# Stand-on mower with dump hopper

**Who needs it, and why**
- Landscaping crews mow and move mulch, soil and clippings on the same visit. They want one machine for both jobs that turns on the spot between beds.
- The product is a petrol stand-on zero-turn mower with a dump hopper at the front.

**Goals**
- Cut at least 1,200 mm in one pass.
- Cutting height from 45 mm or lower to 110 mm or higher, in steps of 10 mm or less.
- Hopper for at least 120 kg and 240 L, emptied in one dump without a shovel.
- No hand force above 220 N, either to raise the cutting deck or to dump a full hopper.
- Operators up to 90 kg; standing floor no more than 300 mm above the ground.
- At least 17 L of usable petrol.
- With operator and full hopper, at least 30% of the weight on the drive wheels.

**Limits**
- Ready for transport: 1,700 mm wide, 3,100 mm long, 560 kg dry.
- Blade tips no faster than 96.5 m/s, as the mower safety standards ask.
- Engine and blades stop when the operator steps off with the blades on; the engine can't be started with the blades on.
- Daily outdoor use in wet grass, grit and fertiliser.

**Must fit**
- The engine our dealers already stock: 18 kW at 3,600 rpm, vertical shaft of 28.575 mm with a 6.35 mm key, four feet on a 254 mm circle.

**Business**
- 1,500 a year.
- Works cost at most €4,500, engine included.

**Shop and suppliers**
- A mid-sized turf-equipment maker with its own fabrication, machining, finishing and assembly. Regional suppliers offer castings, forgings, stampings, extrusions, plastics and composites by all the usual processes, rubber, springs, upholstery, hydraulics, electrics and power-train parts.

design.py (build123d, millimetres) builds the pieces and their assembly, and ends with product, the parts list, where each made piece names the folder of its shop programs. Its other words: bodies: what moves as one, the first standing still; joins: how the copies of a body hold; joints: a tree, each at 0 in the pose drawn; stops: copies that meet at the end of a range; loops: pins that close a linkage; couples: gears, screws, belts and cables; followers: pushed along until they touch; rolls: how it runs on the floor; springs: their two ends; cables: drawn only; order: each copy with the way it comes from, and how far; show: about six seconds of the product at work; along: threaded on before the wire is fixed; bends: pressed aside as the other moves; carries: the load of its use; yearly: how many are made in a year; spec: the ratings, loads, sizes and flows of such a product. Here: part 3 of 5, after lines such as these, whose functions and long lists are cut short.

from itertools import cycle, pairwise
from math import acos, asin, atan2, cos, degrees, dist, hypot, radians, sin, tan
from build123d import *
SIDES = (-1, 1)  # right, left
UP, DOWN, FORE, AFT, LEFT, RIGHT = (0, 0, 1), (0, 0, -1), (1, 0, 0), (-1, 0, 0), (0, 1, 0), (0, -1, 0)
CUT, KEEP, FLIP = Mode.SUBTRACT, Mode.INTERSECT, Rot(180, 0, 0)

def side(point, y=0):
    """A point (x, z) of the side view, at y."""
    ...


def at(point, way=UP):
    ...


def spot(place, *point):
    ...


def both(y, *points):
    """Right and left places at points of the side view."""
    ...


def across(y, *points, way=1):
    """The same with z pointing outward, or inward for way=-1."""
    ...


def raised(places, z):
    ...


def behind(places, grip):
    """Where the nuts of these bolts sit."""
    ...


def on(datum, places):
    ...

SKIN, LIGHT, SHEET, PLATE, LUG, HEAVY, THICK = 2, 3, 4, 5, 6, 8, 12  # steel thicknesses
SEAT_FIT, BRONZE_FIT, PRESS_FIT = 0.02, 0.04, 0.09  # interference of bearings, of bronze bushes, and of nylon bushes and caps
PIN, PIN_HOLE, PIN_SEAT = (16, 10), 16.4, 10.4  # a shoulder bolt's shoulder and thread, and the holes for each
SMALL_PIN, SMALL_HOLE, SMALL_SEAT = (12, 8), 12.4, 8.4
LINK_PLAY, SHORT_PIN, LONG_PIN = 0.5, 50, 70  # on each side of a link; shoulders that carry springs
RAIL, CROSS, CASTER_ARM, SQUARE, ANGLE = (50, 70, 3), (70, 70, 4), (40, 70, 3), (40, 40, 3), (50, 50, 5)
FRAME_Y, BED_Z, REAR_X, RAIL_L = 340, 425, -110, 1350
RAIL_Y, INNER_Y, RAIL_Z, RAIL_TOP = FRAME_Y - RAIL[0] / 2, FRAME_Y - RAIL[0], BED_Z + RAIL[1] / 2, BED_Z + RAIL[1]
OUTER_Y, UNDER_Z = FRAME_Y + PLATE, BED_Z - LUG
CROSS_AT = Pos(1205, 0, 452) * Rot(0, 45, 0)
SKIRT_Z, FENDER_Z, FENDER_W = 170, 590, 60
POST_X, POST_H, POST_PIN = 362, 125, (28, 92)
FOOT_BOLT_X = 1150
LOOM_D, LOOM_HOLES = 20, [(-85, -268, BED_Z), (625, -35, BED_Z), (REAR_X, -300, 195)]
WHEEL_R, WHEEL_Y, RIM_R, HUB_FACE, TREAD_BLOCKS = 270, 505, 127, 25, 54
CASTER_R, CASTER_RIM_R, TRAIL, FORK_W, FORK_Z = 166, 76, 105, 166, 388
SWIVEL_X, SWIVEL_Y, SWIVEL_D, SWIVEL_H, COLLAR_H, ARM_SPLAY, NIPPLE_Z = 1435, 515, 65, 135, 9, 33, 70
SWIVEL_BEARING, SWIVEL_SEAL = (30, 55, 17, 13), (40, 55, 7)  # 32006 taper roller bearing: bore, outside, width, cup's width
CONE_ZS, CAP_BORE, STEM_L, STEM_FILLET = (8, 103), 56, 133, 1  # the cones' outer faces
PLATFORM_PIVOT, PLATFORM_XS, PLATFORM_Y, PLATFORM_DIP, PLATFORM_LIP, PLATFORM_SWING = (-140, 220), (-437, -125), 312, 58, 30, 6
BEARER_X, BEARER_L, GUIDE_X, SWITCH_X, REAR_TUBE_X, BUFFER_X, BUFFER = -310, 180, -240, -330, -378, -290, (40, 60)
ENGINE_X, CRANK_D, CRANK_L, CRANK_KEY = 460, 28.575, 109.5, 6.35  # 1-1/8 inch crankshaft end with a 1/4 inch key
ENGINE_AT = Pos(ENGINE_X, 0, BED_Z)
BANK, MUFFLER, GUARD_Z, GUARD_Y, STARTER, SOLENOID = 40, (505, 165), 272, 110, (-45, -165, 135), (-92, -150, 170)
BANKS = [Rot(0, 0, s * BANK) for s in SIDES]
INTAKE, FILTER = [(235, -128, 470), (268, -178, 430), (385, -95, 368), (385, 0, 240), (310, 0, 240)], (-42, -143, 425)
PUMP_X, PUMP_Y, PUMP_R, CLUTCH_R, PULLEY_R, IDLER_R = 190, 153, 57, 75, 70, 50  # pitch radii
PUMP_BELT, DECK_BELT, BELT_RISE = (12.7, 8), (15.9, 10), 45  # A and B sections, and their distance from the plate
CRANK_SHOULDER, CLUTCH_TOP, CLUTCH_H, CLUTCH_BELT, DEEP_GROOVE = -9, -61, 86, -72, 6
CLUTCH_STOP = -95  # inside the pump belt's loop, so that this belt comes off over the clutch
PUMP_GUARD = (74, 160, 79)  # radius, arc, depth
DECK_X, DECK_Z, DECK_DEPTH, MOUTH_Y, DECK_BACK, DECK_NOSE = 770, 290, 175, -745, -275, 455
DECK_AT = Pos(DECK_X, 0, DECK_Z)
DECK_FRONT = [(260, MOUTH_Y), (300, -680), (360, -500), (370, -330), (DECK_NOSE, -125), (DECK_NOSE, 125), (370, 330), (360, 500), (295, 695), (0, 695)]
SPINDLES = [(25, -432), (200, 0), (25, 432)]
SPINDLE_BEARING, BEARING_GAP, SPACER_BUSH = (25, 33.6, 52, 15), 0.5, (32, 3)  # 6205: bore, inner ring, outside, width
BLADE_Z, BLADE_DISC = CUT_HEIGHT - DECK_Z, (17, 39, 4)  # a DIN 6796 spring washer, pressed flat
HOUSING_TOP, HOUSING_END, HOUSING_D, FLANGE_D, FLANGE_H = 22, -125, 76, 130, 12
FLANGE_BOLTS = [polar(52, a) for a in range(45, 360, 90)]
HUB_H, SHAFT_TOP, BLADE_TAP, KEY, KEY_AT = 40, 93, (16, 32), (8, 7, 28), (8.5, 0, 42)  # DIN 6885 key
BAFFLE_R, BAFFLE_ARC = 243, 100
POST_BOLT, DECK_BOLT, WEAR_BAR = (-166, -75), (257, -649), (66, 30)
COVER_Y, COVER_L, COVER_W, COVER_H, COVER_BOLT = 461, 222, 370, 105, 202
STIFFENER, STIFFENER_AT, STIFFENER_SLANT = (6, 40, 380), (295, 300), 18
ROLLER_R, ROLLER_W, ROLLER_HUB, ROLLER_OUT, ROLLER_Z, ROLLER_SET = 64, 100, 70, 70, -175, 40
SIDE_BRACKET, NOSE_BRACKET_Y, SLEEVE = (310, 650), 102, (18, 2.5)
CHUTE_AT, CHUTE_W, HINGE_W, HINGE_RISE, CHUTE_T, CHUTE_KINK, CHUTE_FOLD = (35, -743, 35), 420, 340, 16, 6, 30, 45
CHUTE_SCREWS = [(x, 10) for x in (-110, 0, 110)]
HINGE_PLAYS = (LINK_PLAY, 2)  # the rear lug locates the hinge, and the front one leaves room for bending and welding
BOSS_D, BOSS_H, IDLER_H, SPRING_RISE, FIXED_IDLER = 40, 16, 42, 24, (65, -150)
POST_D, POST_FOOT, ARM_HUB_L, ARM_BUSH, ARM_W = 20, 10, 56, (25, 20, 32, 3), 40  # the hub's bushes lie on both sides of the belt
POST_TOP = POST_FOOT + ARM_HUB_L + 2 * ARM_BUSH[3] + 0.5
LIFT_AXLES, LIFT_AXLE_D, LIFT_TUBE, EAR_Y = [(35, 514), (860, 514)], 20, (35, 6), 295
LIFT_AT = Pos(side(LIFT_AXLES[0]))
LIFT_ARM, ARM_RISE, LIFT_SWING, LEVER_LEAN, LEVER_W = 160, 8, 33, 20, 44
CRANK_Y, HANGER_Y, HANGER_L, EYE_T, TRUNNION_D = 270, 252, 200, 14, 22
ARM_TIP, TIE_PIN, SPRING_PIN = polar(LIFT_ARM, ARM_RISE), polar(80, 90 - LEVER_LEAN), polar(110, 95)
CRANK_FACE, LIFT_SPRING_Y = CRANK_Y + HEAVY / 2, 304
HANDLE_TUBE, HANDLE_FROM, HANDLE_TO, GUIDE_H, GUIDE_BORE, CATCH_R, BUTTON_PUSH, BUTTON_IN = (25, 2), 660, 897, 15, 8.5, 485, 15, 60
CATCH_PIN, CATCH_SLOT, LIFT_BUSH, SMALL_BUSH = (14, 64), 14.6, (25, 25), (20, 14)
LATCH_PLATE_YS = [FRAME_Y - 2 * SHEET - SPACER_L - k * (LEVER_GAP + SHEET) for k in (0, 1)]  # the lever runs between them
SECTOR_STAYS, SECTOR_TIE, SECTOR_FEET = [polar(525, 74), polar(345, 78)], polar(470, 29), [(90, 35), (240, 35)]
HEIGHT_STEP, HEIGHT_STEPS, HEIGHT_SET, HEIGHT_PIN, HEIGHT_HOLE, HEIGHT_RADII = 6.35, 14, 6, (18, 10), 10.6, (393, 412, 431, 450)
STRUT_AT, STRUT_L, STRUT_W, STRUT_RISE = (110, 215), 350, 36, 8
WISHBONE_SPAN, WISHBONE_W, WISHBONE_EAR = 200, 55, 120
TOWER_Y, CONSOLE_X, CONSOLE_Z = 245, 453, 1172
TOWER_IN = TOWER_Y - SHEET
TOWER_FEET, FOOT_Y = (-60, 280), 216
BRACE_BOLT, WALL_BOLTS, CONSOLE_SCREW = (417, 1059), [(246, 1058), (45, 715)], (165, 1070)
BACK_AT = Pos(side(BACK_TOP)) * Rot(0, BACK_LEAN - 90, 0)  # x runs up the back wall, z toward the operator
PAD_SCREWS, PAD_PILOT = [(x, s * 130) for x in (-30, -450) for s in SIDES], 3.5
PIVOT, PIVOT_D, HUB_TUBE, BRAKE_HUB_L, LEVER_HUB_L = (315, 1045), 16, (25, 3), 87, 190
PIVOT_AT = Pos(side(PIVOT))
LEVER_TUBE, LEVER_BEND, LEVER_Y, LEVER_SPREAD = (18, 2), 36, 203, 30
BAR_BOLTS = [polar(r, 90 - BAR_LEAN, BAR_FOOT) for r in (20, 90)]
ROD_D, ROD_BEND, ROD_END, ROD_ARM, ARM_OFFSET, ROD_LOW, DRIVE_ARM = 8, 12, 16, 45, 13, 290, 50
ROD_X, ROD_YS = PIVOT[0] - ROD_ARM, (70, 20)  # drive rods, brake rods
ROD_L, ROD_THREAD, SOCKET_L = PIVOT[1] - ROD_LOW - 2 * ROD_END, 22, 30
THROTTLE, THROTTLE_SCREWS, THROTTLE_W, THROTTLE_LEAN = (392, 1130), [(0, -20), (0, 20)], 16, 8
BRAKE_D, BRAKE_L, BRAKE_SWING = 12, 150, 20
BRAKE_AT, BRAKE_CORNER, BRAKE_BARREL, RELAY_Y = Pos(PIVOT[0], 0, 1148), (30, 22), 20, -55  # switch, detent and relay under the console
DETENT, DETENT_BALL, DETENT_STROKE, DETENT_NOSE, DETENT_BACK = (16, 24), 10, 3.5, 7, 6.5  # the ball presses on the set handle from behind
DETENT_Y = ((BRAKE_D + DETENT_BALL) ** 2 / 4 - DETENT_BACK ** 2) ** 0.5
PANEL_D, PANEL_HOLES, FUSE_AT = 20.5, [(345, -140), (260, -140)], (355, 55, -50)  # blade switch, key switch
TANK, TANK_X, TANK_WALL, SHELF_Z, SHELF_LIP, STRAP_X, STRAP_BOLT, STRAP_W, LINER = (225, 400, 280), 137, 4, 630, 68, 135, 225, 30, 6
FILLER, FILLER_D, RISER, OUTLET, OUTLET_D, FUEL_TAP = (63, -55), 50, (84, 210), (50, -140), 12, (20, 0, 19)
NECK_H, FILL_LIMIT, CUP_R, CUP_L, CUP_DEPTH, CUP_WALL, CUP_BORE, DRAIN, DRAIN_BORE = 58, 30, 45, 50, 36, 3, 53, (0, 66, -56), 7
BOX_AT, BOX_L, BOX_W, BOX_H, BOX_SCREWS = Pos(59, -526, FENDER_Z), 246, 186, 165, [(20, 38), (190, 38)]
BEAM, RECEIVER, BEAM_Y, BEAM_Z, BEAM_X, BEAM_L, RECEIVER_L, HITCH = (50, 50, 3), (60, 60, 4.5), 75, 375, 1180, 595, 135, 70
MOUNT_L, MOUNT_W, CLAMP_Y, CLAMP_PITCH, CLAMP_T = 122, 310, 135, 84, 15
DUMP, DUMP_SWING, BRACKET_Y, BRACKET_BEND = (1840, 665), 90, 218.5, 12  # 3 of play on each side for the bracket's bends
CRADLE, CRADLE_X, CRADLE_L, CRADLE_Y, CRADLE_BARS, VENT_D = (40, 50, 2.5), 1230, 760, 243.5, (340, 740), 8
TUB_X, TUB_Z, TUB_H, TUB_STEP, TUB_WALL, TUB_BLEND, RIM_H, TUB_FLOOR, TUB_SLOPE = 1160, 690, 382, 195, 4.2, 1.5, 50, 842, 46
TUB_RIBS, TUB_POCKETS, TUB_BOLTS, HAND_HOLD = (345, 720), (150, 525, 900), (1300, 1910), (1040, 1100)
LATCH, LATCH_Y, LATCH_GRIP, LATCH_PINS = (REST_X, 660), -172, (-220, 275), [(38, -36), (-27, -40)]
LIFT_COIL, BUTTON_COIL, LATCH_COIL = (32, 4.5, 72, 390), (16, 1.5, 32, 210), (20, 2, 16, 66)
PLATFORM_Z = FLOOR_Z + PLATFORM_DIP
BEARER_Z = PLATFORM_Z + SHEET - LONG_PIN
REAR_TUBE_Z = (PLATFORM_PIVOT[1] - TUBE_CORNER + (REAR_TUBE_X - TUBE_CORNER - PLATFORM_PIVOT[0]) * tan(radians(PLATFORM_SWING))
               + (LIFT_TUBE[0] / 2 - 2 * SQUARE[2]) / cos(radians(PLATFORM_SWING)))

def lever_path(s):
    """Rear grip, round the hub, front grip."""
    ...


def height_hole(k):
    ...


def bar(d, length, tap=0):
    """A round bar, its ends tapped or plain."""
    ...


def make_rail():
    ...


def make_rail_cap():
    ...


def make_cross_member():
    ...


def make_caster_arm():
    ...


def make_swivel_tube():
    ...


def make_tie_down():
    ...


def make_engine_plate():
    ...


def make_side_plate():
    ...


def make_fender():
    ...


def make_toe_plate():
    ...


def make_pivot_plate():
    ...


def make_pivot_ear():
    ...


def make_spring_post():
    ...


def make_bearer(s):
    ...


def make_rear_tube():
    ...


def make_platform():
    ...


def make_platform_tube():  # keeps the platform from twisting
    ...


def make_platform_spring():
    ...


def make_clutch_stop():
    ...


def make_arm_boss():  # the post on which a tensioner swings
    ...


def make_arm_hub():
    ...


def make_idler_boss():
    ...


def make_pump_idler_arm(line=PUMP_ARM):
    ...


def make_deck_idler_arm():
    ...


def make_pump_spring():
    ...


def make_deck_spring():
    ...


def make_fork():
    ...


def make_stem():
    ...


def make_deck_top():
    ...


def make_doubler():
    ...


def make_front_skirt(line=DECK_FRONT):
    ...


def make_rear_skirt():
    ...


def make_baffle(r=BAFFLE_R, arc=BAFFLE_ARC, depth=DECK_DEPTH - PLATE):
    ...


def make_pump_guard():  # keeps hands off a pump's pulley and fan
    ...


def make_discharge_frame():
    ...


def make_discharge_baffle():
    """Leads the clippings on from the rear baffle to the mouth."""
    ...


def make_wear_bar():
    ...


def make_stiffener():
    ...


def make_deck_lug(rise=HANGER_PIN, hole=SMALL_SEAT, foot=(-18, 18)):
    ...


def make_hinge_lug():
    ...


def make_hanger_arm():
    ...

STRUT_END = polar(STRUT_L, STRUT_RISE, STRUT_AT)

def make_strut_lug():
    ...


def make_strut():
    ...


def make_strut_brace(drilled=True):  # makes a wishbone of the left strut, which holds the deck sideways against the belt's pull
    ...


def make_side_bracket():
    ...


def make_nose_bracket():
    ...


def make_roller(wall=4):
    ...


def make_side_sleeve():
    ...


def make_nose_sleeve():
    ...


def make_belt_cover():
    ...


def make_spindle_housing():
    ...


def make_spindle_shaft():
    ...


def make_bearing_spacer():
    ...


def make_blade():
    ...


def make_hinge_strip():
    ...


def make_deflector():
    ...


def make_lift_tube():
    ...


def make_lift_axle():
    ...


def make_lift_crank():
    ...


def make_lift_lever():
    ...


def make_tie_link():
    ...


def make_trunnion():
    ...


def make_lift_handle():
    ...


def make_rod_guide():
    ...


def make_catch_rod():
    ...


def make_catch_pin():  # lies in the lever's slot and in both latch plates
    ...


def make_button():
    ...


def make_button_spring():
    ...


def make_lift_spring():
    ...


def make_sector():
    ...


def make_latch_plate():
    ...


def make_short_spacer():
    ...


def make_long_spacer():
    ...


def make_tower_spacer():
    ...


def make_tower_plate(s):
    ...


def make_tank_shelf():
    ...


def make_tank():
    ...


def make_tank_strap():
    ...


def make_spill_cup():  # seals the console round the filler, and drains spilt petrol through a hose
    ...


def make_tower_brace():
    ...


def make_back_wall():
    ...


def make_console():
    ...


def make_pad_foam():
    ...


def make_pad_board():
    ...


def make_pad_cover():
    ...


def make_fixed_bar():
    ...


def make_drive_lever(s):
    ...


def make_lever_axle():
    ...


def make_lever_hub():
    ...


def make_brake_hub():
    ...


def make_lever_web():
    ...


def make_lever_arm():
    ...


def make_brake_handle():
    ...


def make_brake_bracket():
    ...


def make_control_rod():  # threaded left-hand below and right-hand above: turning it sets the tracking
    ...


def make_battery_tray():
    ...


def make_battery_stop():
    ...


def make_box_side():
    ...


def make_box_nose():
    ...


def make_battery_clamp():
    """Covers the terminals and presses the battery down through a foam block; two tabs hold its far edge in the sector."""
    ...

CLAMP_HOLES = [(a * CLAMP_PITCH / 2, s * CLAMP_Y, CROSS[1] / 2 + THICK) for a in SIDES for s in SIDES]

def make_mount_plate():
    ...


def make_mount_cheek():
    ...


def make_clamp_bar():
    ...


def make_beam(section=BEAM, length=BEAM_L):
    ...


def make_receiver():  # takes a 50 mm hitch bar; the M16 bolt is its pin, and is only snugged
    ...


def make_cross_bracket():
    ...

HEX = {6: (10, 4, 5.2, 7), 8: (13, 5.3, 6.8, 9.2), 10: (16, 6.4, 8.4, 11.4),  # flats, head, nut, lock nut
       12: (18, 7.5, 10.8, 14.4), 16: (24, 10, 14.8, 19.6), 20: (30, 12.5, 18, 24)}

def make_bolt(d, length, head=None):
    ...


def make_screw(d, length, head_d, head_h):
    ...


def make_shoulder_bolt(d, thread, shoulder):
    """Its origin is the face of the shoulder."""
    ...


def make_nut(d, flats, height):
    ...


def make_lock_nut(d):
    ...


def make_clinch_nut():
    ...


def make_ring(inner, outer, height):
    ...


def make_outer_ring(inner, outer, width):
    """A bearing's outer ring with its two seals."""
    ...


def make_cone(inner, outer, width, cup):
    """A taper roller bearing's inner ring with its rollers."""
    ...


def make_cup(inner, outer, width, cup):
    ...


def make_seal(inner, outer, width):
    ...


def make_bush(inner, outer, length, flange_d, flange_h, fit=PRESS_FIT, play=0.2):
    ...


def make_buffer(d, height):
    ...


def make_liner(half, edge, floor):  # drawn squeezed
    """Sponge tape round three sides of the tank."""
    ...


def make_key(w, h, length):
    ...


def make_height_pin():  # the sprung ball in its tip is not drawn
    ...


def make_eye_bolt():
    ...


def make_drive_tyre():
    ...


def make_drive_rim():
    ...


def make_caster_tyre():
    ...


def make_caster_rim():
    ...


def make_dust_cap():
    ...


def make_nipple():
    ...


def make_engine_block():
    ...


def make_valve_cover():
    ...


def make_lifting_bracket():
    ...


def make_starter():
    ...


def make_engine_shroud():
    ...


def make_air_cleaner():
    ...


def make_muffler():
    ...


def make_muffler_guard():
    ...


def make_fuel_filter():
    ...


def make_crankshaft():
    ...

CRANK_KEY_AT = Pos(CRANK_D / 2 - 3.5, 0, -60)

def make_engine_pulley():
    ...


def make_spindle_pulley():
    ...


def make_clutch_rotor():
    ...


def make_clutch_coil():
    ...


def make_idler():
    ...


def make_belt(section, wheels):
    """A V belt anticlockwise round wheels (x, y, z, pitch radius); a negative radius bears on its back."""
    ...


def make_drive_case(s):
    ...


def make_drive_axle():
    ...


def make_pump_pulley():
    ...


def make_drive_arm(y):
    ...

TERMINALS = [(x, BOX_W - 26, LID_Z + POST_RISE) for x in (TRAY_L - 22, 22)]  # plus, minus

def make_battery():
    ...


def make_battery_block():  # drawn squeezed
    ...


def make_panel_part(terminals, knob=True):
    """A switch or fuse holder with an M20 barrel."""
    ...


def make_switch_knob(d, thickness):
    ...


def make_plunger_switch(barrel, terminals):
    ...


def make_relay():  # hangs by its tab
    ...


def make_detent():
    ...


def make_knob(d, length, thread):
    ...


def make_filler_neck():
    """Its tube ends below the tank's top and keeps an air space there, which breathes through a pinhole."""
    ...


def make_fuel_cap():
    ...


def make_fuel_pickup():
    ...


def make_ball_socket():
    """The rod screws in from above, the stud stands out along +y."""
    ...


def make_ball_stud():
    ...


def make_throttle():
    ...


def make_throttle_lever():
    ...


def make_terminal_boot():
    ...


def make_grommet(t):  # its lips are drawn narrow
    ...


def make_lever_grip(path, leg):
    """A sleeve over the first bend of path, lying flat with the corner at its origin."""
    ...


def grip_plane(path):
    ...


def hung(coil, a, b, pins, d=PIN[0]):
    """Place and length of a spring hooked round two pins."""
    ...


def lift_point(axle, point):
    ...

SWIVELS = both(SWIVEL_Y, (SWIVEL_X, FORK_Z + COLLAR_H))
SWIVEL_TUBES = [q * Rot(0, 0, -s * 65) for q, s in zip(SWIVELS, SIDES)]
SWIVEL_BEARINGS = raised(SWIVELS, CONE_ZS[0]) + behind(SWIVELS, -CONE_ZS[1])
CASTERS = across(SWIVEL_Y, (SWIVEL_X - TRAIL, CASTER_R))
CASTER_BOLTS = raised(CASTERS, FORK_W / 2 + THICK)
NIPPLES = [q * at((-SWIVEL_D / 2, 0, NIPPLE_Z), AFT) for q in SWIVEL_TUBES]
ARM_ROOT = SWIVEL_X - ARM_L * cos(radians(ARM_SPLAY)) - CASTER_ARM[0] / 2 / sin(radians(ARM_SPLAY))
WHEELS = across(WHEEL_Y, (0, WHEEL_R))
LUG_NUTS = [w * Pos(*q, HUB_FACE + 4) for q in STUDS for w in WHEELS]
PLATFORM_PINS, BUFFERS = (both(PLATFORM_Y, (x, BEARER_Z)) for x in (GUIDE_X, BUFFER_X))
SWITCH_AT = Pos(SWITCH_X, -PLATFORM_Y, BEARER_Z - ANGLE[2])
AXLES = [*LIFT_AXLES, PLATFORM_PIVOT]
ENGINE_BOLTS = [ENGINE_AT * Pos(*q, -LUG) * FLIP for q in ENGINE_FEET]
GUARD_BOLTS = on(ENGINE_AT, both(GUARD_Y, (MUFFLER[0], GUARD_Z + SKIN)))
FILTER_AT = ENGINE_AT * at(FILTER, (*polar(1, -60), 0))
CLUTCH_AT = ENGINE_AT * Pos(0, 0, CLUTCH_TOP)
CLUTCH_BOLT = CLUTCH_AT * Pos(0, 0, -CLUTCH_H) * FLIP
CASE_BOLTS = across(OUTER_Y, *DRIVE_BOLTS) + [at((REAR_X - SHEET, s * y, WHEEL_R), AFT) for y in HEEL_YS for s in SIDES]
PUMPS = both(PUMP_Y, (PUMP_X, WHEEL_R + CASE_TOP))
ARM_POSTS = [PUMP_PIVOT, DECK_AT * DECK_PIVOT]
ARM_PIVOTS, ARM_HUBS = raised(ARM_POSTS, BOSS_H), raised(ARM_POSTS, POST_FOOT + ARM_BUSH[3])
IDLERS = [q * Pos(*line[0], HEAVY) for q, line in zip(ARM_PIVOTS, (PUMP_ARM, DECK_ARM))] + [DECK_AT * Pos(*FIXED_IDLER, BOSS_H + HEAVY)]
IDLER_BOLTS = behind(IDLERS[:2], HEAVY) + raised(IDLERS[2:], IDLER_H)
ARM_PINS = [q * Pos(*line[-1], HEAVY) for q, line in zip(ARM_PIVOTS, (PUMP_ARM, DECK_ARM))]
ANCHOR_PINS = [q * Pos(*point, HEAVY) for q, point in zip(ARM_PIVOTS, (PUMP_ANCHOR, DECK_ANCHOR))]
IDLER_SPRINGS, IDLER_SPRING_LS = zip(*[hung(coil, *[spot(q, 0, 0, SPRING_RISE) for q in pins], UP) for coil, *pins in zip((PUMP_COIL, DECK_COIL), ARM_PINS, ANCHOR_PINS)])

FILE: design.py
SPINDLES_AT = [DECK_AT * Pos(q) for q in SPINDLES]
IDLER_WHEELS = [(*spot(q, 0, 0, IDLER_H / 2), -IDLER_R - belt[1] / 2) for q, belt in zip(IDLERS, (PUMP_BELT, DECK_BELT, DECK_BELT))]
PUMP_WHEELS = [(x, y, UNDER_Z - BELT_RISE, PUMP_R) for x, y in ((ENGINE_X, 0), (PUMP_X, PUMP_Y), (PUMP_X, -PUMP_Y))] + IDLER_WHEELS[:1]
BLADE_WHEELS = [(*spot(q, 0, 0, BELT_RISE), PULLEY_R) for q in SPINDLES_AT]
DECK_WHEELS = [(*spot(CLUTCH_AT, 0, 0, CLUTCH_BELT), CLUTCH_R), BLADE_WHEELS[0], IDLER_WHEELS[2], *BLADE_WHEELS[1:], IDLER_WHEELS[1]]

SPINDLE_BEARINGS = raised(SPINDLES_AT, HOUSING_END) + raised(SPINDLES_AT, HOUSING_TOP - SPINDLE_BEARING[3])
HOUSING_BOLTS = [s * Pos(*q, FLANGE_H) for q in FLANGE_BOLTS for s in SPINDLES_AT]
BLADE_BOLTS = behind(SPINDLES_AT, BLADE_DISC[2] - BLADE_Z)
BAFFLES = [SPINDLES_AT[k] * Pos(0, 0, -PLATE) * Rot(0, 0, a - BAFFLE_ARC / 2) for k, a in ((0, 180), (1, 180), (2, 180), (1, 0), (2, 0))]

COVER_BOLTS = on(DECK_AT, both(COVER_Y, (-COVER_BOLT, SKIN), (COVER_BOLT, SKIN)))
BAFFLE_BOLTS = on(DECK_AT, [at(side(POST_BOLT, MOUTH_Y - LUG), RIGHT), Pos(*DECK_BOLT, -PLATE) * FLIP])  # the second is for a mulching baffle
MOUTH_CORNER = DECK_AT * Plane((*DECK_FRONT[0], -DECK_DEPTH), x_dir=Vector(DECK_FRONT[1]) - DECK_FRONT[0]).location
SIDE_ROLLERS = on(DECK_AT, across(SIDE_BRACKET[1] + LUG, (SIDE_BRACKET[0] + ROLLER_OUT, ROLLER_Z)))

SIDE_BOLTS = raised(SIDE_ROLLERS, ROLLER_HUB + 3.5)
NOSE_ROLLERS = on(DECK_AT, across(0, (DECK_NOSE + ROLLER_OUT, ROLLER_Z + ROLLER_SET)))
NOSE_BOLT = raised(NOSE_ROLLERS[:1], NOSE_BRACKET_Y + LUG)
CHUTE = DECK_AT * Pos(CHUTE_AT) * Rot(CHUTE_FOLD, 0, 0)
CHUTE_BOLTS = [CHUTE * Pos(*q, HINGE_RISE + LIGHT) for q in CHUTE_SCREWS]
HINGE_BOLTS = [CHUTE * at((s * HINGE_W / 2, 0, 0), (s, 0, 0)) for s in SIDES]

TIPS = [lift_point(axle, ARM_TIP) for axle in LIFT_AXLES]
EYES = [(x, z - HANGER_L) for x, z in TIPS]
EYE_PINS = across(HANGER_Y + EYE_T / 2 + 0.25, *EYES, way=-1)
TIE_BOLTS = across(CRANK_FACE, *[lift_point(axle, TIE_PIN) for axle in LIFT_AXLES])[::2]
STRUTS = [q * Rot(0, -STRUT_RISE, 0) for q in both(FRAME_Y - LUG / 2 - LINK_PLAY, STRUT_AT)]
STRUT_LUGS = both(FRAME_Y + LUG / 2, STRUT_END) + both(FRAME_Y + WISHBONE_SPAN + LUG / 2, STRUT_END)[1:]
STRUT_BOLTS = across(FRAME_Y, STRUT_AT, STRUT_END, way=-1) + across(FRAME_Y + WISHBONE_SPAN, STRUT_END, way=-1)[1:]
SPRING_ENDS = [lift_point((POST_X, RAIL_TOP), POST_PIN), lift_point(LIFT_AXLES[1], SPRING_PIN)]
LIFT_PINS = across(FRAME_Y - ANGLE[2], SPRING_ENDS[0], way=-1) + across(CRANK_FACE, SPRING_ENDS[1])
LIFT_SPRINGS, (LIFT_SPRING_L, _) = zip(*[hung(LIFT_COIL, *[side(q, s * LIFT_SPRING_Y) for q in SPRING_ENDS], LEFT) for s in SIDES])
HANDLE = LIFT_AT * Pos(0, -CRANK_FACE - HANDLE_TUBE[0] / 2, 0) * Rot(0, LEVER_LEAN, 0)
BUTTON_SPRING_L = HANDLE_TO - BUTTON_IN - HANDLE_FROM
STAY_BOLTS, SECTOR_BOLTS, TIE_SCREW = (on(LIFT_AT, across(y, *qs)[::2]) for y, qs in ((FRAME_Y, SECTOR_STAYS), (OUTER_Y, SECTOR_FEET), (FRAME_Y, [SECTOR_TIE])))

FOOT_BOLTS = both(FOOT_Y, *[(x, BED_Z + SHEET) for x in TOWER_FEET])
TOWER_BOLTS = across(TOWER_Y, *WALL_BOLTS, BRACE_BOLT)
TAPPED_BOLTS = across(TOWER_Y, PIVOT, *BAR_BOLTS)
STRAP_BOLTS = both(STRAP_BOLT, (STRAP_X, SHELF_Z + SKIN))
TANK_TOP = Pos(TANK_X, 0, SHELF_Z + LINER + TANK[2])
CUP_AT = Pos(TANK_X + FILLER[0], FILLER[1], CONSOLE_Z)
BRAKE_SWITCH, RELAY_SCREW = (BRAKE_AT * at((BRAKE_CORNER[0] + x, y, 0), way) for x, y, way in ((0, 0, AFT), (2, RELAY_Y, FORE)))
RELAY_AT = BRAKE_AT * Pos(BRAKE_CORNER[0] + 14, RELAY_Y, 0)
DETENT_AT = BRAKE_AT * at((-DETENT_BACK, 0, 0), LEFT)
DETENT_NUTS = raised([DETENT_AT], BRAKE_CORNER[1]) + behind([DETENT_AT], SHEET - BRAKE_CORNER[1])
CONSOLE_SCREWS = [at((CONSOLE_X, s * CONSOLE_SCREW[0], CONSOLE_SCREW[1]), FORE) for s in SIDES]
BOARD_SCREWS = [BACK_AT * Pos(*q, -grip) * FLIP for q, grip in zip(PAD_SCREWS, (2 * SKIN, 2 * SKIN, SKIN, SKIN))]
PANEL = [Pos(*q, CONSOLE_Z) for q in PANEL_HOLES] + [BOX_AT * Pos(FUSE_AT) * FLIP]
TAP_AT = TANK_TOP * Pos(OUTLET) * at(FUEL_TAP, FORE)
HUB_END = TOWER_IN - 2.6
HUB_BUSHES = across(HUB_END, PIVOT) + across(HUB_END - LEVER_HUB_L, PIVOT, way=-1) + across(BRAKE_HUB_L / 2, PIVOT)
RODS = [Pos(ROD_X, s * y, ROD_LOW) * Rot(0, 0, 90 - 90 * s) for y in ROD_YS for s in SIDES]
SOCKETS = [q * Rot(0, 180, 0) for q in raised(RODS, PIVOT[1] - ROD_LOW)]
BALLS = [q * Rot(-90, 0, 0) for q in RODS + SOCKETS]
THROTTLE_AT = Pos(side(THROTTLE, TOWER_Y)) * Rot(-90, 0, 0)
THROTTLE_BOLTS = behind([THROTTLE_AT * Pos(q) for q in THROTTLE_SCREWS], SHEET)
GROMMETS = [at(q, way) for q, way in zip(LOOM_HOLES, (UP, UP, FORE))]
CLAMP_SCREWS = [BOX_AT * at(side(q, -SKIN), RIGHT) for q in BOX_SCREWS]

MOUNT_BOLTS = [CROSS_AT * Pos(q) for q in CLAMP_HOLES]
REST_BOLTS = both(RAIL_Y, (FOOT_BOLT_X, RAIL_TOP + LUG))
HITCH_BOLTS = across(BEAM_Y + RECEIVER[0] / 2, (BEAM_X + HITCH, BEAM_Z))
DUMP_BOLTS = across(BRACKET_Y, DUMP)
DUMP_BUSHES = across(CRADLE_Y + CRADLE[0] / 2, DUMP) + across(CRADLE_Y - CRADLE[0] / 2, DUMP, way=-1)
VENT_PLUGS = across(CRADLE_Y + CRADLE[0] / 2, *[(CRADLE_X + x, DUMP[1]) for x in CRADLE_BARS])
TUB_WASHERS = both(CRADLE_Y, *[(x, TUB_Z + TUB_WALL) for x in TUB_BOLTS])
LATCH_AT = Pos(side(LATCH, LATCH_Y))
LATCH_BOLTS = [LATCH_AT * at(side(q, y), LEFT) for q, y in zip(((0, 0), *LATCH_PINS), (0, 0, LUG + LINK_PLAY))]
GRIP_BOLT = LATCH_AT * at(side(LATCH_GRIP, LINK_PLAY), RIGHT)
LATCH_SPRING, LATCH_SPRING_L = hung(LATCH_COIL, *[spot(LATCH_AT, *side(q, 28)) for q in LATCH_PINS], LEFT, SMALL_PIN[0])

# Bolts with the thickness that each grips: the lock nuts take their places from these
NUTS = {
    "Caster nut": behind(CASTER_BOLTS, FORK_W + 2 * THICK),
    "Platform nut": behind(PLATFORM_PINS, ANGLE[2]),
    "Idler nut": behind(IDLER_BOLTS[:2], HEAVY + IDLER_H),
    "Arm pin nut": behind(ARM_PINS, HEAVY),
    "Baffle nut": behind(BAFFLE_BOLTS[:1], LUG + LIGHT) + behind(BAFFLE_BOLTS[1:], PLATE),
    "Relay nut": behind([RELAY_SCREW], 2 + SHEET),
    "Housing nut": behind(HOUSING_BOLTS, FLANGE_H + PLATE + LIGHT),
    "Cover nut": behind(COVER_BOLTS, SKIN + PLATE),
    "Roller nut": behind(SIDE_ROLLERS, LUG) + behind(NOSE_BOLT, 2 * (NOSE_BRACKET_Y + LUG)),
    "Deflector nut": behind(CHUTE_BOLTS, LIGHT + CHUTE_T + 2),
    "Hinge nut": behind(HINGE_BOLTS, LIGHT),
    "Hanger nut": behind(EYE_PINS, LUG),
    "Tie nut": behind(TIE_BOLTS, HEAVY),
    "Strut nut": behind(STRUT_BOLTS[:2], PLATE) + behind(STRUT_BOLTS[2:], LUG),
    "Spring pin nut": behind(LIFT_PINS[:2], ANGLE[2]) + behind(LIFT_PINS[2:], HEAVY),
    "Sector nut": behind(TIE_SCREW, FRAME_Y - LATCH_PLATE_YS[1]) + behind(SECTOR_BOLTS, PLATE + SHEET) + behind(STAY_BOLTS, FRAME_Y - TOWER_IN + SKIN),
    "Foot nut": behind(FOOT_BOLTS, SHEET + LUG),
    "Tower nut": behind(TOWER_BOLTS[:4], SHEET + SKIN) + behind(TOWER_BOLTS[4:], SHEET + LIGHT),
    "Strap nut": behind(STRAP_BOLTS, SKIN + LIGHT),
    "Console nut": behind(CONSOLE_SCREWS, SKIN + LIGHT),
    "Clamp nut": behind(CLAMP_SCREWS, 2 * SKIN),
    "Mount nut": behind(MOUNT_BOLTS, THICK + CROSS[1] + CLAMP_T),
    "Rest nut": behind(REST_BOLTS, LUG + RAIL[1]),
    "Hitch nut": behind(HITCH_BOLTS, RECEIVER[0]),
    "Dump nut": behind(DUMP_BOLTS, HEAVY),
    "Tub nut": behind(TUB_WASHERS, TUB_WALL + CRADLE[1]),
    "Latch nut": behind(LATCH_BOLTS, LUG),
}

if __name__ == "__main__":
    nut6, nut8, nut10, nut12, nut16, nut20 = map(make_lock_nut, HEX)
    link_bolt, short_pin = (make_shoulder_bolt(*PIN, shoulder) for shoulder in (LUG + 2 * LINK_PLAY, SHORT_PIN))
    bolt8, bolt10, screw6 = make_bolt(8, 20), make_bolt(10, 25), make_screw(6, 12, 10.5, 3.3)
    screw8, small_bush = make_screw(8, 20, 17.8, 4.4), make_bush(PIVOT_D, *SMALL_BUSH, 25, 2)
    assembly = Compound(children=[
        *both(RAIL_Y, (REAR_X, RAIL_Z)) * make_rail(),  # Rail
        *[q * Rot(0, 45, 0) for q in both(RAIL_Y, (REAR_X + RAIL_L, RAIL_Z))] * make_rail_cap(),  # Rail cap
        CROSS_AT * Pos(0, INNER_Y, 0) * make_cross_member(),  # Cross member
        Pos(0, 0, UNDER_Z) * make_engine_plate(),  # Engine plate
        Pos(REAR_X, 0, SKIRT_Z) * make_toe_plate(),  # Toe plate
        *both(FRAME_Y + PLATE / 2, (0, 0)) * make_side_plate(),  # Side plate
        *both(OUTER_Y + FENDER_W / 2, (0, 0)) * make_fender(),  # Fender
        *both(FRAME_Y + PLATE / 2, LIFT_AXLES[1]) * make_pivot_plate(),  # Pivot plate
        *both(EAR_Y + PLATE / 2, *LIFT_AXLES) * make_pivot_ear(),  # Pivot ear
        *[Pos(POST_X, s * FRAME_Y, RAIL_TOP) * Rot(0, 0, -45 - 45 * s) for s in SIDES] * make_spring_post(),  # Spring post
        *[Pos(SWIVEL_X, s * SWIVEL_Y, RAIL_Z) * Rot(0, 0, s * ARM_SPLAY) * Rot(90 - 90 * s, 0, 0) for s in SIDES] * make_caster_arm(),  # Caster arm
        *SWIVEL_TUBES * make_swivel_tube(),  # Swivel tube
        *[Pos(ARM_ROOT, s * FRAME_Y, BED_Z + 10) * Rot(90 - 90 * s, 0, 0) for s in SIDES] * make_tie_down(),  # Tie down
        Pos(BEARER_X, -FRAME_Y, BEARER_Z) * Rot(0, 180, 0) * make_bearer(-1),  # Right bearer
        Pos(BEARER_X, FRAME_Y, BEARER_Z) * FLIP * make_bearer(1),  # Left bearer
        Pos(REAR_TUBE_X, FRAME_Y - ANGLE[2], REAR_TUBE_Z) * make_rear_tube(),  # Rear tube
        Pos(ENGINE_X + CLUTCH_STOP, 0, UNDER_Z) * FLIP * make_clutch_stop(),  # Clutch stop
        *ARM_POSTS * make_arm_boss(),  # Arm boss
        *raised(ANCHOR_PINS + IDLERS[2:], -BOSS_H - HEAVY) * make_idler_boss(),  # Idler boss
        *[Pos(PUMP_X, s * PUMP_Y, UNDER_Z) * Rot(0, 0, s * 120 - PUMP_GUARD[1] / 2) for s in SIDES] * make_pump_guard(),  # Pump guard
        *GROMMETS[:2] * make_grommet(LUG),  # Upper grommet
        GROMMETS[2] * make_grommet(SHEET),  # Lower grommet

        Pos(0, 0, PLATFORM_Z) * make_platform(),  # Platform
        at(side(PLATFORM_PIVOT, 3.5 - FRAME_Y), LEFT) * make_platform_tube(),  # Platform tube
        *PLATFORM_PINS * make_platform_spring(),  # Platform spring
        *PLATFORM_PINS * make_shoulder_bolt(*SMALL_PIN, LONG_PIN),  # Platform bolt
        *NUTS["Platform nut"] * nut8,  # Platform nut
        *BUFFERS * make_buffer(*BUFFER),  # Platform buffer
        SWITCH_AT * make_plunger_switch(40, 2),  # Presence switch
        SWITCH_AT * Pos(0, 0, ANGLE[2] + LONG_PIN - SHEET) * FLIP * bar(6, 65),  # Switch plunger
        SWITCH_AT * Pos(0, 0, ANGLE[2]) * make_nut(12, 18, 6),  # Switch nut

        *raised(SWIVELS, -COLLAR_H) * make_fork(),  # Fork
        *SWIVELS * make_stem(),  # Stem
        *SWIVEL_BEARINGS * make_cone(*SWIVEL_BEARING),  # Swivel inner ring
        *SWIVEL_BEARINGS * make_cup(*SWIVEL_BEARING),  # Swivel outer ring
        *SWIVELS * make_seal(*SWIVEL_SEAL),  # Swivel seal
        *raised(SWIVELS, CONE_ZS[1]) * make_ring(21, 37, 3),  # Stem washer
        *raised(SWIVELS, CONE_ZS[1] + 3) * nut20,  # Stem nut

        *raised(SWIVELS, SWIVEL_H) * make_dust_cap(),  # Dust cap
        *NIPPLES * make_nipple(),  # Grease nipple
        *CASTERS * make_caster_tyre(),  # Caster tyre
        *CASTERS * make_caster_rim(),  # Caster rim
        *raised(CASTERS, -FORK_W / 2) * make_ring(12.2, 20, FORK_W),  # Caster sleeve

        *CASTER_BOLTS * make_bolt(12, 210),  # Caster bolt
        *NUTS["Caster nut"] * nut12,  # Caster nut
        *WHEELS * make_drive_tyre(),  # Drive tyre
        *WHEELS * make_drive_rim(),  # Drive rim
        *LUG_NUTS * make_nut(12.7, 19, 14),  # Lug nut

        ENGINE_AT * make_engine_block(),  # Engine block
        *on(ENGINE_AT, BANKS) * make_valve_cover(),  # Valve cover
        ENGINE_AT * make_starter(),  # Starter
        ENGINE_AT * make_engine_shroud(),  # Engine shroud
        ENGINE_AT * Location(Plane((237.5, -200, 0), x_dir=(125, 70, 0))) * make_lifting_bracket(),  # Lifting bracket
        ENGINE_AT * make_air_cleaner(),  # Air cleaner
        ENGINE_AT * at(INTAKE[1], Vector(INTAKE[2]) - INTAKE[1]) * Pos(0, 0, 32) * make_ring(52, 53.6, 12),  # Hose clamp
        ENGINE_AT * make_muffler(),  # Muffler
        FILTER_AT * make_fuel_filter(),  # Fuel filter
        ENGINE_AT * make_crankshaft(),  # Crankshaft
        *ENGINE_BOLTS * bolt10,  # Engine bolt
        ENGINE_AT * Pos(MUFFLER[0], 0, GUARD_Z) * make_muffler_guard(),  # Muffler guard
        *GUARD_BOLTS * bolt8,  # Guard bolt
        ENGINE_AT * CRANK_KEY_AT * make_key(CRANK_KEY, CRANK_KEY, 85),  # Crank key
        ENGINE_AT * make_engine_pulley(),  # Engine pulley
        CLUTCH_AT * make_clutch_rotor(),  # Clutch rotor
        CLUTCH_AT * make_clutch_coil(),  # Clutch coil
        CLUTCH_BOLT * make_bolt(11.11, 70, (16, 7)),  # Clutch bolt
        Pos(0, 0, WHEEL_R) * make_drive_case(-1),  # Right drive
        Pos(0, 0, WHEEL_R) * make_drive_case(1),  # Left drive
        *raised(WHEELS, HUB_FACE) * make_drive_axle(),  # Drive axle
        *PUMPS * make_pump_pulley(),  # Pump pulley
        *across(ROD_YS[0] + ARM_OFFSET, (ROD_X - DRIVE_ARM, ROD_LOW)) * make_drive_arm(ROD_YS[0] + ARM_OFFSET),  # Control arm
        *[q * Rot(0, 0, 180) for q in across(ROD_YS[1] + ARM_OFFSET, (ROD_X + DRIVE_ARM, ROD_LOW))] * make_drive_arm(ROD_YS[1] + ARM_OFFSET),  # Brake arm
        *CASE_BOLTS * bolt10,  # Drive bolt
        ARM_PIVOTS[0] * make_pump_idler_arm(),  # Pump idler arm
        ARM_PIVOTS[1] * make_deck_idler_arm(),  # Deck idler arm
        *ARM_HUBS * make_arm_hub(),  # Arm hub
        *(behind(ARM_HUBS, 0) + raised(ARM_HUBS, ARM_HUB_L)) * make_bush(POST_D, *ARM_BUSH, BRONZE_FIT, 0.1),  # Arm bush
        *raised(ARM_POSTS, POST_TOP) * make_ring(10.5, 30, 2.5),  # Arm washer
        *raised(ARM_POSTS, POST_TOP + 2.5) * make_bolt(10, 20),  # Arm bolt
        *IDLERS * make_idler(),  # Idler
        *IDLERS * make_ring(10.2, 17, IDLER_H),  # Idler hub
        *IDLER_BOLTS * make_bolt(10, 65),  # Idler bolt
        *NUTS["Idler nut"] * nut10,  # Idler nut
        *ARM_PINS * short_pin,  # Arm pin
        *NUTS["Arm pin nut"] * nut10,  # Arm pin nut
        *ANCHOR_PINS * short_pin,  # Anchor pin
        IDLER_SPRINGS[0] * make_pump_spring(),  # Pump spring
        IDLER_SPRINGS[1] * make_deck_spring(),  # Deck spring
        Pos() * make_belt(PUMP_BELT, PUMP_WHEELS),  # Pump belt
        Pos() * make_belt(DECK_BELT, DECK_WHEELS),  # Deck belt

        DECK_AT * make_deck_top(),  # Deck top
        DECK_AT * Pos(0, 0, -PLATE) * make_doubler(),  # Doubler
        DECK_AT * Pos(0, 0, -PLATE) * make_front_skirt(),  # Front skirt
        DECK_AT * Pos(0, 0, -PLATE) * make_rear_skirt(),  # Rear skirt
        *BAFFLES * make_baffle(),  # Baffle
        DECK_AT * Pos(0, MOUTH_Y, 0) * make_discharge_frame(),  # Discharge frame
        DECK_AT * make_discharge_baffle(),  # Discharge baffle
        *BAFFLE_BOLTS * screw8,  # Baffle bolt
        *NUTS["Baffle nut"] * nut8,  # Baffle nut
        MOUTH_CORNER * Pos(6 + WEAR_BAR[0] / 2, -PLATE / 2, WEAR_BAR[1] / 2) * make_wear_bar(),  # Wear bar
        *[DECK_AT * Pos(STIFFENER_AT[0], s * STIFFENER_AT[1], STIFFENER[1] / 2) * Rot(0, 0, s * STIFFENER_SLANT) for s in SIDES] * make_stiffener(),  # Stiffener
        *both(HANGER_Y + (EYE_T + LUG + 0.5) / 2, EYES[0]) * make_hanger_arm(),  # Hanger arm
        *both(HANGER_Y + (EYE_T + LUG + 0.5) / 2, EYES[1]) * make_deck_lug(),  # Deck lug
        *[q * Rot(0, -90, 0) * Rot(0, 0, 180) for q in STRUT_LUGS] * make_strut_lug(),  # Strut lug
        *[DECK_AT * Pos(CHUTE_AT) * Pos(s * ((HINGE_W + LUG) / 2 + play), 0, 0) * Rot(0, 0, 90) for s, play in zip(SIDES, HINGE_PLAYS)] * make_hinge_lug(),  # Hinge lug
        *on(DECK_AT, both(SIDE_BRACKET[1] + LUG / 2, (SIDE_BRACKET[0], 0))) * make_side_bracket(),  # Side bracket
        *on(DECK_AT, both(NOSE_BRACKET_Y + LUG / 2, (DECK_NOSE, 0))) * make_nose_bracket(),  # Nose bracket
        *SPINDLES_AT * make_spindle_housing(),  # Spindle housing
        *SPINDLE_BEARINGS * make_ring(*SPINDLE_BEARING[:2], SPINDLE_BEARING[3]),  # Spindle inner ring
        *SPINDLE_BEARINGS * make_outer_ring(*SPINDLE_BEARING[1:]),  # Spindle outer ring
        *raised(SPINDLES_AT, HOUSING_END + SPINDLE_BEARING[3]) * make_bearing_spacer(),  # Bearing spacer
        *SPINDLES_AT * make_spindle_shaft(),  # Spindle shaft
        *[q * Pos(KEY_AT) for q in SPINDLES_AT] * make_key(*KEY),  # Spindle key
        *raised(SPINDLES_AT, HOUSING_TOP) * make_spindle_pulley(),  # Spindle pulley
        *raised(SPINDLES_AT, HOUSING_TOP + HUB_H) * make_ring(21, 37, 3),  # Pulley washer
        *raised(SPINDLES_AT, HOUSING_TOP + HUB_H + 3) * nut20,  # Pulley nut
        *HOUSING_BOLTS * make_bolt(10, 35),  # Housing bolt
        *NUTS["Housing nut"] * nut10,  # Housing nut
        *raised(SPINDLES_AT, BLADE_Z) * make_blade(),  # Blade
        *raised(SPINDLES_AT, BLADE_Z - BLADE_DISC[2]) * make_ring(*BLADE_DISC),  # Blade washer
        *BLADE_BOLTS * make_bolt(16, 30),  # Blade bolt
        *[DECK_AT * Pos(0, s * COVER_Y, 0) * Rot(0, 0, 90 + 90 * s) for s in SIDES] * make_belt_cover(),  # Belt cover
        *COVER_BOLTS * bolt8,  # Cover bolt
        *NUTS["Cover nut"] * nut8,  # Cover nut
        *[q * Rot(0, 0, 180) for q in raised(SIDE_ROLLERS + NOSE_ROLLERS, 0.6)] * make_roller(),  # Roller
        *SIDE_ROLLERS * make_side_sleeve(),  # Side sleeve
        NOSE_ROLLERS[0] * Pos(0, 0, -NOSE_BRACKET_Y) * make_nose_sleeve(),  # Nose sleeve
        *raised(SIDE_BOLTS, -2.5) * make_ring(13, 24, 2.5),  # Roller washer
        *SIDE_BOLTS * make_bolt(12, 100),  # Roller bolt
        *NOSE_BOLT * make_bolt(12, 240),  # Nose bolt
        *NUTS["Roller nut"] * nut12,  # Roller nut
        CHUTE * make_hinge_strip(),  # Hinge strip
        CHUTE * make_deflector(),  # Deflector
        *CHUTE_BOLTS * make_screw(8, 25, 17.8, 4.4),  # Deflector screw
        *raised(NUTS["Deflector nut"], -2) * make_ring(8.4, 24, 2),  # Deflector washer
        *NUTS["Deflector nut"] * nut8,  # Deflector nut
        HINGE_BOLTS[0] * make_shoulder_bolt(*SMALL_PIN, LUG + 2 * HINGE_PLAYS[0]),  # Hinge bolt
        HINGE_BOLTS[1] * make_shoulder_bolt(*SMALL_PIN, LUG + 2 * HINGE_PLAYS[1]),  # Long hinge bolt
        *NUTS["Hinge nut"] * nut8,  # Hinge nut

        *across(EAR_Y - 3.5, *LIFT_AXLES, way=-1)[::2] * make_lift_tube(),  # Lift tube
        *(across(EAR_Y - 3.5, *LIFT_AXLES) + across(FRAME_Y - 3.5, PLATFORM_PIVOT)) * make_bush(LIFT_AXLE_D, *LIFT_BUSH, LIFT_TUBE[0], 3),  # Lift bush
        *across(OUTER_Y, *AXLES, way=-1)[::2] * make_lift_axle(),  # Lift axle
        *across(OUTER_Y, *AXLES) * make_ring(10.5, 45, 3),  # Axle washer
        *across(OUTER_Y + 3, *AXLES) * make_screw(10, 20, 17.5, 5.5),  # Axle screw
        LIFT_AT * Pos(0, -CRANK_Y, 0) * make_lift_lever(),  # Lift lever
        *both(CRANK_Y, *LIFT_AXLES)[1:] * make_lift_crank(),  # Lift crank
        LIFT_AT * Pos(side(TIE_PIN, -CRANK_FACE - LINK_PLAY)) * make_tie_link(),  # Tie link
        *TIE_BOLTS * link_bolt,  # Tie bolt
        *NUTS["Tie nut"] * nut10,  # Tie nut
        *across(HANGER_Y, *TIPS) * make_trunnion(),  # Trunnion
        *both(HANGER_Y, *EYES) * make_eye_bolt(),  # Eye bolt
        *raised(both(HANGER_Y, *TIPS), TRUNNION_D / 2) * nut12,  # Levelling nut
        *behind(both(HANGER_Y, *TIPS), TRUNNION_D / 2) * make_nut(12, 18, 6),  # Jam nut
        *EYE_PINS * make_shoulder_bolt(*SMALL_PIN, EYE_T + 0.5),  # Hanger bolt
        *NUTS["Hanger nut"] * nut8,  # Hanger nut
        *STRUTS * make_strut(),  # Strut
        STRUTS[1] * make_strut_brace(),  # Strut brace
        *STRUT_BOLTS * link_bolt,  # Strut bolt
        *NUTS["Strut nut"] * nut10,  # Strut nut
        *LIFT_PINS * short_pin,  # Spring pin
        *NUTS["Spring pin nut"] * nut10,  # Spring pin nut
        *LIFT_SPRINGS * make_lift_spring(),  # Lift spring
        HANDLE * Pos(0, 0, HANDLE_FROM) * make_lift_handle(),  # Lift handle
        *[HANDLE * Pos(0, 0, r) for r in (HANDLE_FROM - GUIDE_H, CATCH_R + ROD_BEND + 2)] * make_rod_guide(),  # Rod guide
        HANDLE * Pos(0, 0, HANDLE_TO) * FLIP * make_ring(HANDLE_TUBE[0] - 1, 40, 152),  # Lift grip
        HANDLE * Pos(0, 0, CATCH_R) * make_catch_pin(),  # Catch pin
        HANDLE * Pos(0, 0, CATCH_R - CATCH_PIN[0] / 2) * make_catch_rod(),  # Catch rod
        HANDLE * Pos(0, 0, HANDLE_TO) * make_button(),  # Button
        HANDLE * Pos(0, 0, HANDLE_FROM) * make_button_spring(),  # Button spring
        LIFT_AT * Pos(0, SHEET - FRAME_Y, 0) * make_sector(),  # Sector
        *[LIFT_AT * Pos(0, -y, 0) for y in LATCH_PLATE_YS] * make_latch_plate(),  # Latch plate

        *behind(TIE_SCREW + STAY_BOLTS, SHEET) * make_short_spacer(),  # Short spacer
        *behind(TIE_SCREW + STAY_BOLTS, FRAME_Y - LATCH_PLATE_YS[0]) * make_long_spacer(),  # Long spacer
        *behind(STAY_BOLTS, FRAME_Y - LATCH_PLATE_YS[1]) * make_tower_spacer(),  # Tower spacer
        *TIE_SCREW * make_bolt(10, 100),  # Spacer bolt
        *STAY_BOLTS * make_bolt(10, 120),  # Stay bolt
        *SECTOR_BOLTS * bolt10,  # Sector bolt
        *NUTS["Sector nut"] * nut10,  # Sector nut
        LIFT_AT * Pos(side(height_hole(HEIGHT_SET), -FRAME_Y)) * make_height_pin(),  # Height pin

        Pos() * make_tower_plate(-1),  # Right tower plate
        Pos() * make_tower_plate(1),  # Left tower plate
        *FOOT_BOLTS * bolt10,  # Foot bolt
        *NUTS["Foot nut"] * nut10,  # Foot nut
        Pos(CONSOLE_X, 0, BRACE_BOLT[1]) * make_tower_brace(),  # Tower brace
        BACK_AT * make_back_wall(),  # Back wall
        *TOWER_BOLTS * screw8,  # Tower bolt
        *NUTS["Tower nut"] * nut8,  # Tower nut
        Pos() * make_console(),  # Console
        *CONSOLE_SCREWS * screw6,  # Console screw
        *NUTS["Console nut"] * make_clinch_nut(),  # Console nut
        BACK_AT * make_pad_board(),  # Pad board
        BACK_AT * make_pad_foam(),  # Pad foam
        BACK_AT * make_pad_cover(),  # Pad cover
        *BOARD_SCREWS * make_screw(4.8, 16, 9.5, 3.7),  # Pad screw
        Pos(TANK_X, 0, SHELF_Z) * make_tank_shelf(),  # Tank shelf
        TANK_TOP * Pos(0, 0, -TANK[2] / 2) * make_tank(),  # Fuel tank
        Pos(STRAP_X, 0, SHELF_Z) * make_tank_strap(),  # Tank strap
        *both(120, (TANK_X, SHELF_Z + LINER)) * make_liner(TANK[0] / 2, SHELF_LIP - LINER, 0),  # Shelf liner
        TANK_TOP * Pos(STRAP_X - TANK_X, 0, 0) * Rot(0, 0, 90) * FLIP * make_liner(TANK[1] / 2, TANK[2] - 40, 0),  # Strap liner
        *STRAP_BOLTS * screw8,  # Strap bolt
        *NUTS["Strap nut"] * nut8,  # Strap nut
        TANK_TOP * Pos(*FILLER, RISER[1]) * make_filler_neck(),  # Filler neck
        TANK_TOP * Pos(*FILLER, RISER[1] + NECK_H) * make_fuel_cap(),  # Fuel cap
        CUP_AT * make_spill_cup(),  # Spill cup
        TANK_TOP * Pos(OUTLET) * make_fuel_pickup(),  # Fuel pickup
        TAP_AT * make_switch_knob(26, 5),  # Fuel tap
        Pos() * make_fixed_bar(),  # Fixed bar
        at(side(PIVOT, -TOWER_IN), LEFT) * make_lever_axle(),  # Lever axle
        *TAPPED_BOLTS * screw8,  # Bar bolt
        *across(HUB_END, PIVOT, way=-1) * make_lever_hub(),  # Lever hub
        at(side(PIVOT, -BRAKE_HUB_L / 2), LEFT) * make_brake_hub(),  # Brake hub
        *HUB_BUSHES * small_bush,  # Hub bush
        *across(LEVER_Y, PIVOT) * make_lever_web(),  # Lever web
        *[q for y in ROD_YS for q in across(y + ARM_OFFSET, PIVOT)] * make_lever_arm(),  # Lever arm
        PIVOT_AT * make_drive_lever(-1),  # Right lever
        PIVOT_AT * make_drive_lever(1),  # Left lever
        *[PIVOT_AT * grip_plane(lever_path(s)).location for s in SIDES] * make_lever_grip(lever_path(1), 70),  # Rear grip
        *[PIVOT_AT * grip_plane(lever_path(s)[::-1]).location for s in SIDES] * make_lever_grip(lever_path(1)[::-1], 70),  # Front grip
        PIVOT_AT * Pos(0, 0, HUB_TUBE[0] / 2) * make_brake_handle(),  # Brake handle
        PIVOT_AT * Pos(0, 0, HUB_TUBE[0] / 2 + BRAKE_L - 15) * make_knob(24, 30, BRAKE_D),  # Brake knob
        BRAKE_AT * make_brake_bracket(),  # Brake bracket
        DETENT_AT * Pos(0, 0, DETENT_NOSE) * make_detent(),  # Detent
        DETENT_AT * Pos(0, 0, DETENT_Y) * Sphere(DETENT_BALL / 2),  # Detent ball
        *DETENT_NUTS * make_nut(DETENT[0], 24, 8),  # Detent nut
        BRAKE_SWITCH * make_plunger_switch(BRAKE_BARREL, 4),  # Brake switch
        BRAKE_AT * at((BRAKE_D / 2, 0, 0), FORE) * bar(6, 40),  # Brake plunger
        BRAKE_SWITCH * Pos(0, 0, SHEET) * make_nut(12, 18, 6),  # Switch nut
        RELAY_AT * make_relay(),  # Relay
        RELAY_SCREW * make_bolt(6, 16),  # Relay screw
        *NUTS["Relay nut"] * nut6,  # Relay nut
        *raised(RODS, ROD_END) * make_control_rod(),  # Control rod
        *raised(SOCKETS, SOCKET_L) * make_nut(ROD_D, 13, 4),  # Socket nut
        *SOCKETS * make_ball_socket(),  # Ball socket
        *BALLS[4:] * make_ball_stud(),  # Ball stud
        *raised(RODS, SOCKET_L) * make_nut(ROD_D, 13, 4),  # Lower socket nut
        *RODS * make_ball_socket(),  # Lower socket
        *BALLS[:4] * make_ball_stud(),  # Lower stud
        *raised(BALLS, ARM_OFFSET + PLATE) * nut8,  # Rod nut
        THROTTLE_AT * make_throttle(),  # Throttle
        Pos(side(THROTTLE, TOWER_Y + THROTTLE_W + 0.2)) * Rot(0, -THROTTLE_LEAN, 0) * make_throttle_lever(),  # Throttle lever
        *THROTTLE_BOLTS * screw6,  # Throttle screw
        PANEL[0] * make_panel_part(5),  # Blade switch
        PANEL[0] * make_switch_knob(45, 34),  # Switch knob
        PANEL[1] * make_panel_part(5),  # Key switch
        PANEL[1] * make_switch_knob(22, 4),  # Ignition key
        PANEL[2] * make_panel_part(2, knob=False),  # Fuse holder
        *behind(PANEL, SKIN) * make_nut(20, 30, 10),  # Panel nut
        BOX_AT * make_battery_tray(),  # Battery tray
        BOX_AT * make_battery_stop(),  # Battery stop
        BOX_AT * make_box_side(),  # Box side
        BOX_AT * make_box_nose(),  # Box nose
        BOX_AT * make_battery(),  # Battery
        BOX_AT * Pos(TERMINALS[0]) * make_terminal_boot(),  # Terminal boot
        BOX_AT * make_battery_clamp(),  # Battery clamp
        BOX_AT * make_battery_block(),  # Battery block
        *CLAMP_SCREWS * screw6,  # Clamp screw
        *NUTS["Clamp nut"] * make_clinch_nut(),  # Clamp nut

        CROSS_AT * Pos(0, 0, CROSS[1] / 2) * make_mount_plate(),  # Mount plate
        *[q for a in SIDES for q in both(BEAM_Y + a * (RECEIVER[0] + THICK) / 2, spot(CROSS_AT)[::2])] * make_mount_cheek(),  # Mount cheek
        *both(BEAM_Y, (BEAM_X, BEAM_Z)) * make_receiver(),  # Receiver
        *on(CROSS_AT, both(CLAMP_Y, (0, -CROSS[1] / 2))) * make_clamp_bar(),  # Clamp bar
        *MOUNT_BOLTS * make_bolt(12, 120),  # Mount bolt
        *NUTS["Mount nut"] * nut12,  # Mount nut
        *both(BEAM_Y, (BEAM_X, BEAM_Z)) * make_beam(),  # Beam
        *HITCH_BOLTS * make_bolt(16, 90),  # Hitch bolt
        *NUTS["Hitch nut"] * nut16,  # Hitch nut
        Pos(side(DUMP)) * make_cross_bracket(),  # Cross bracket
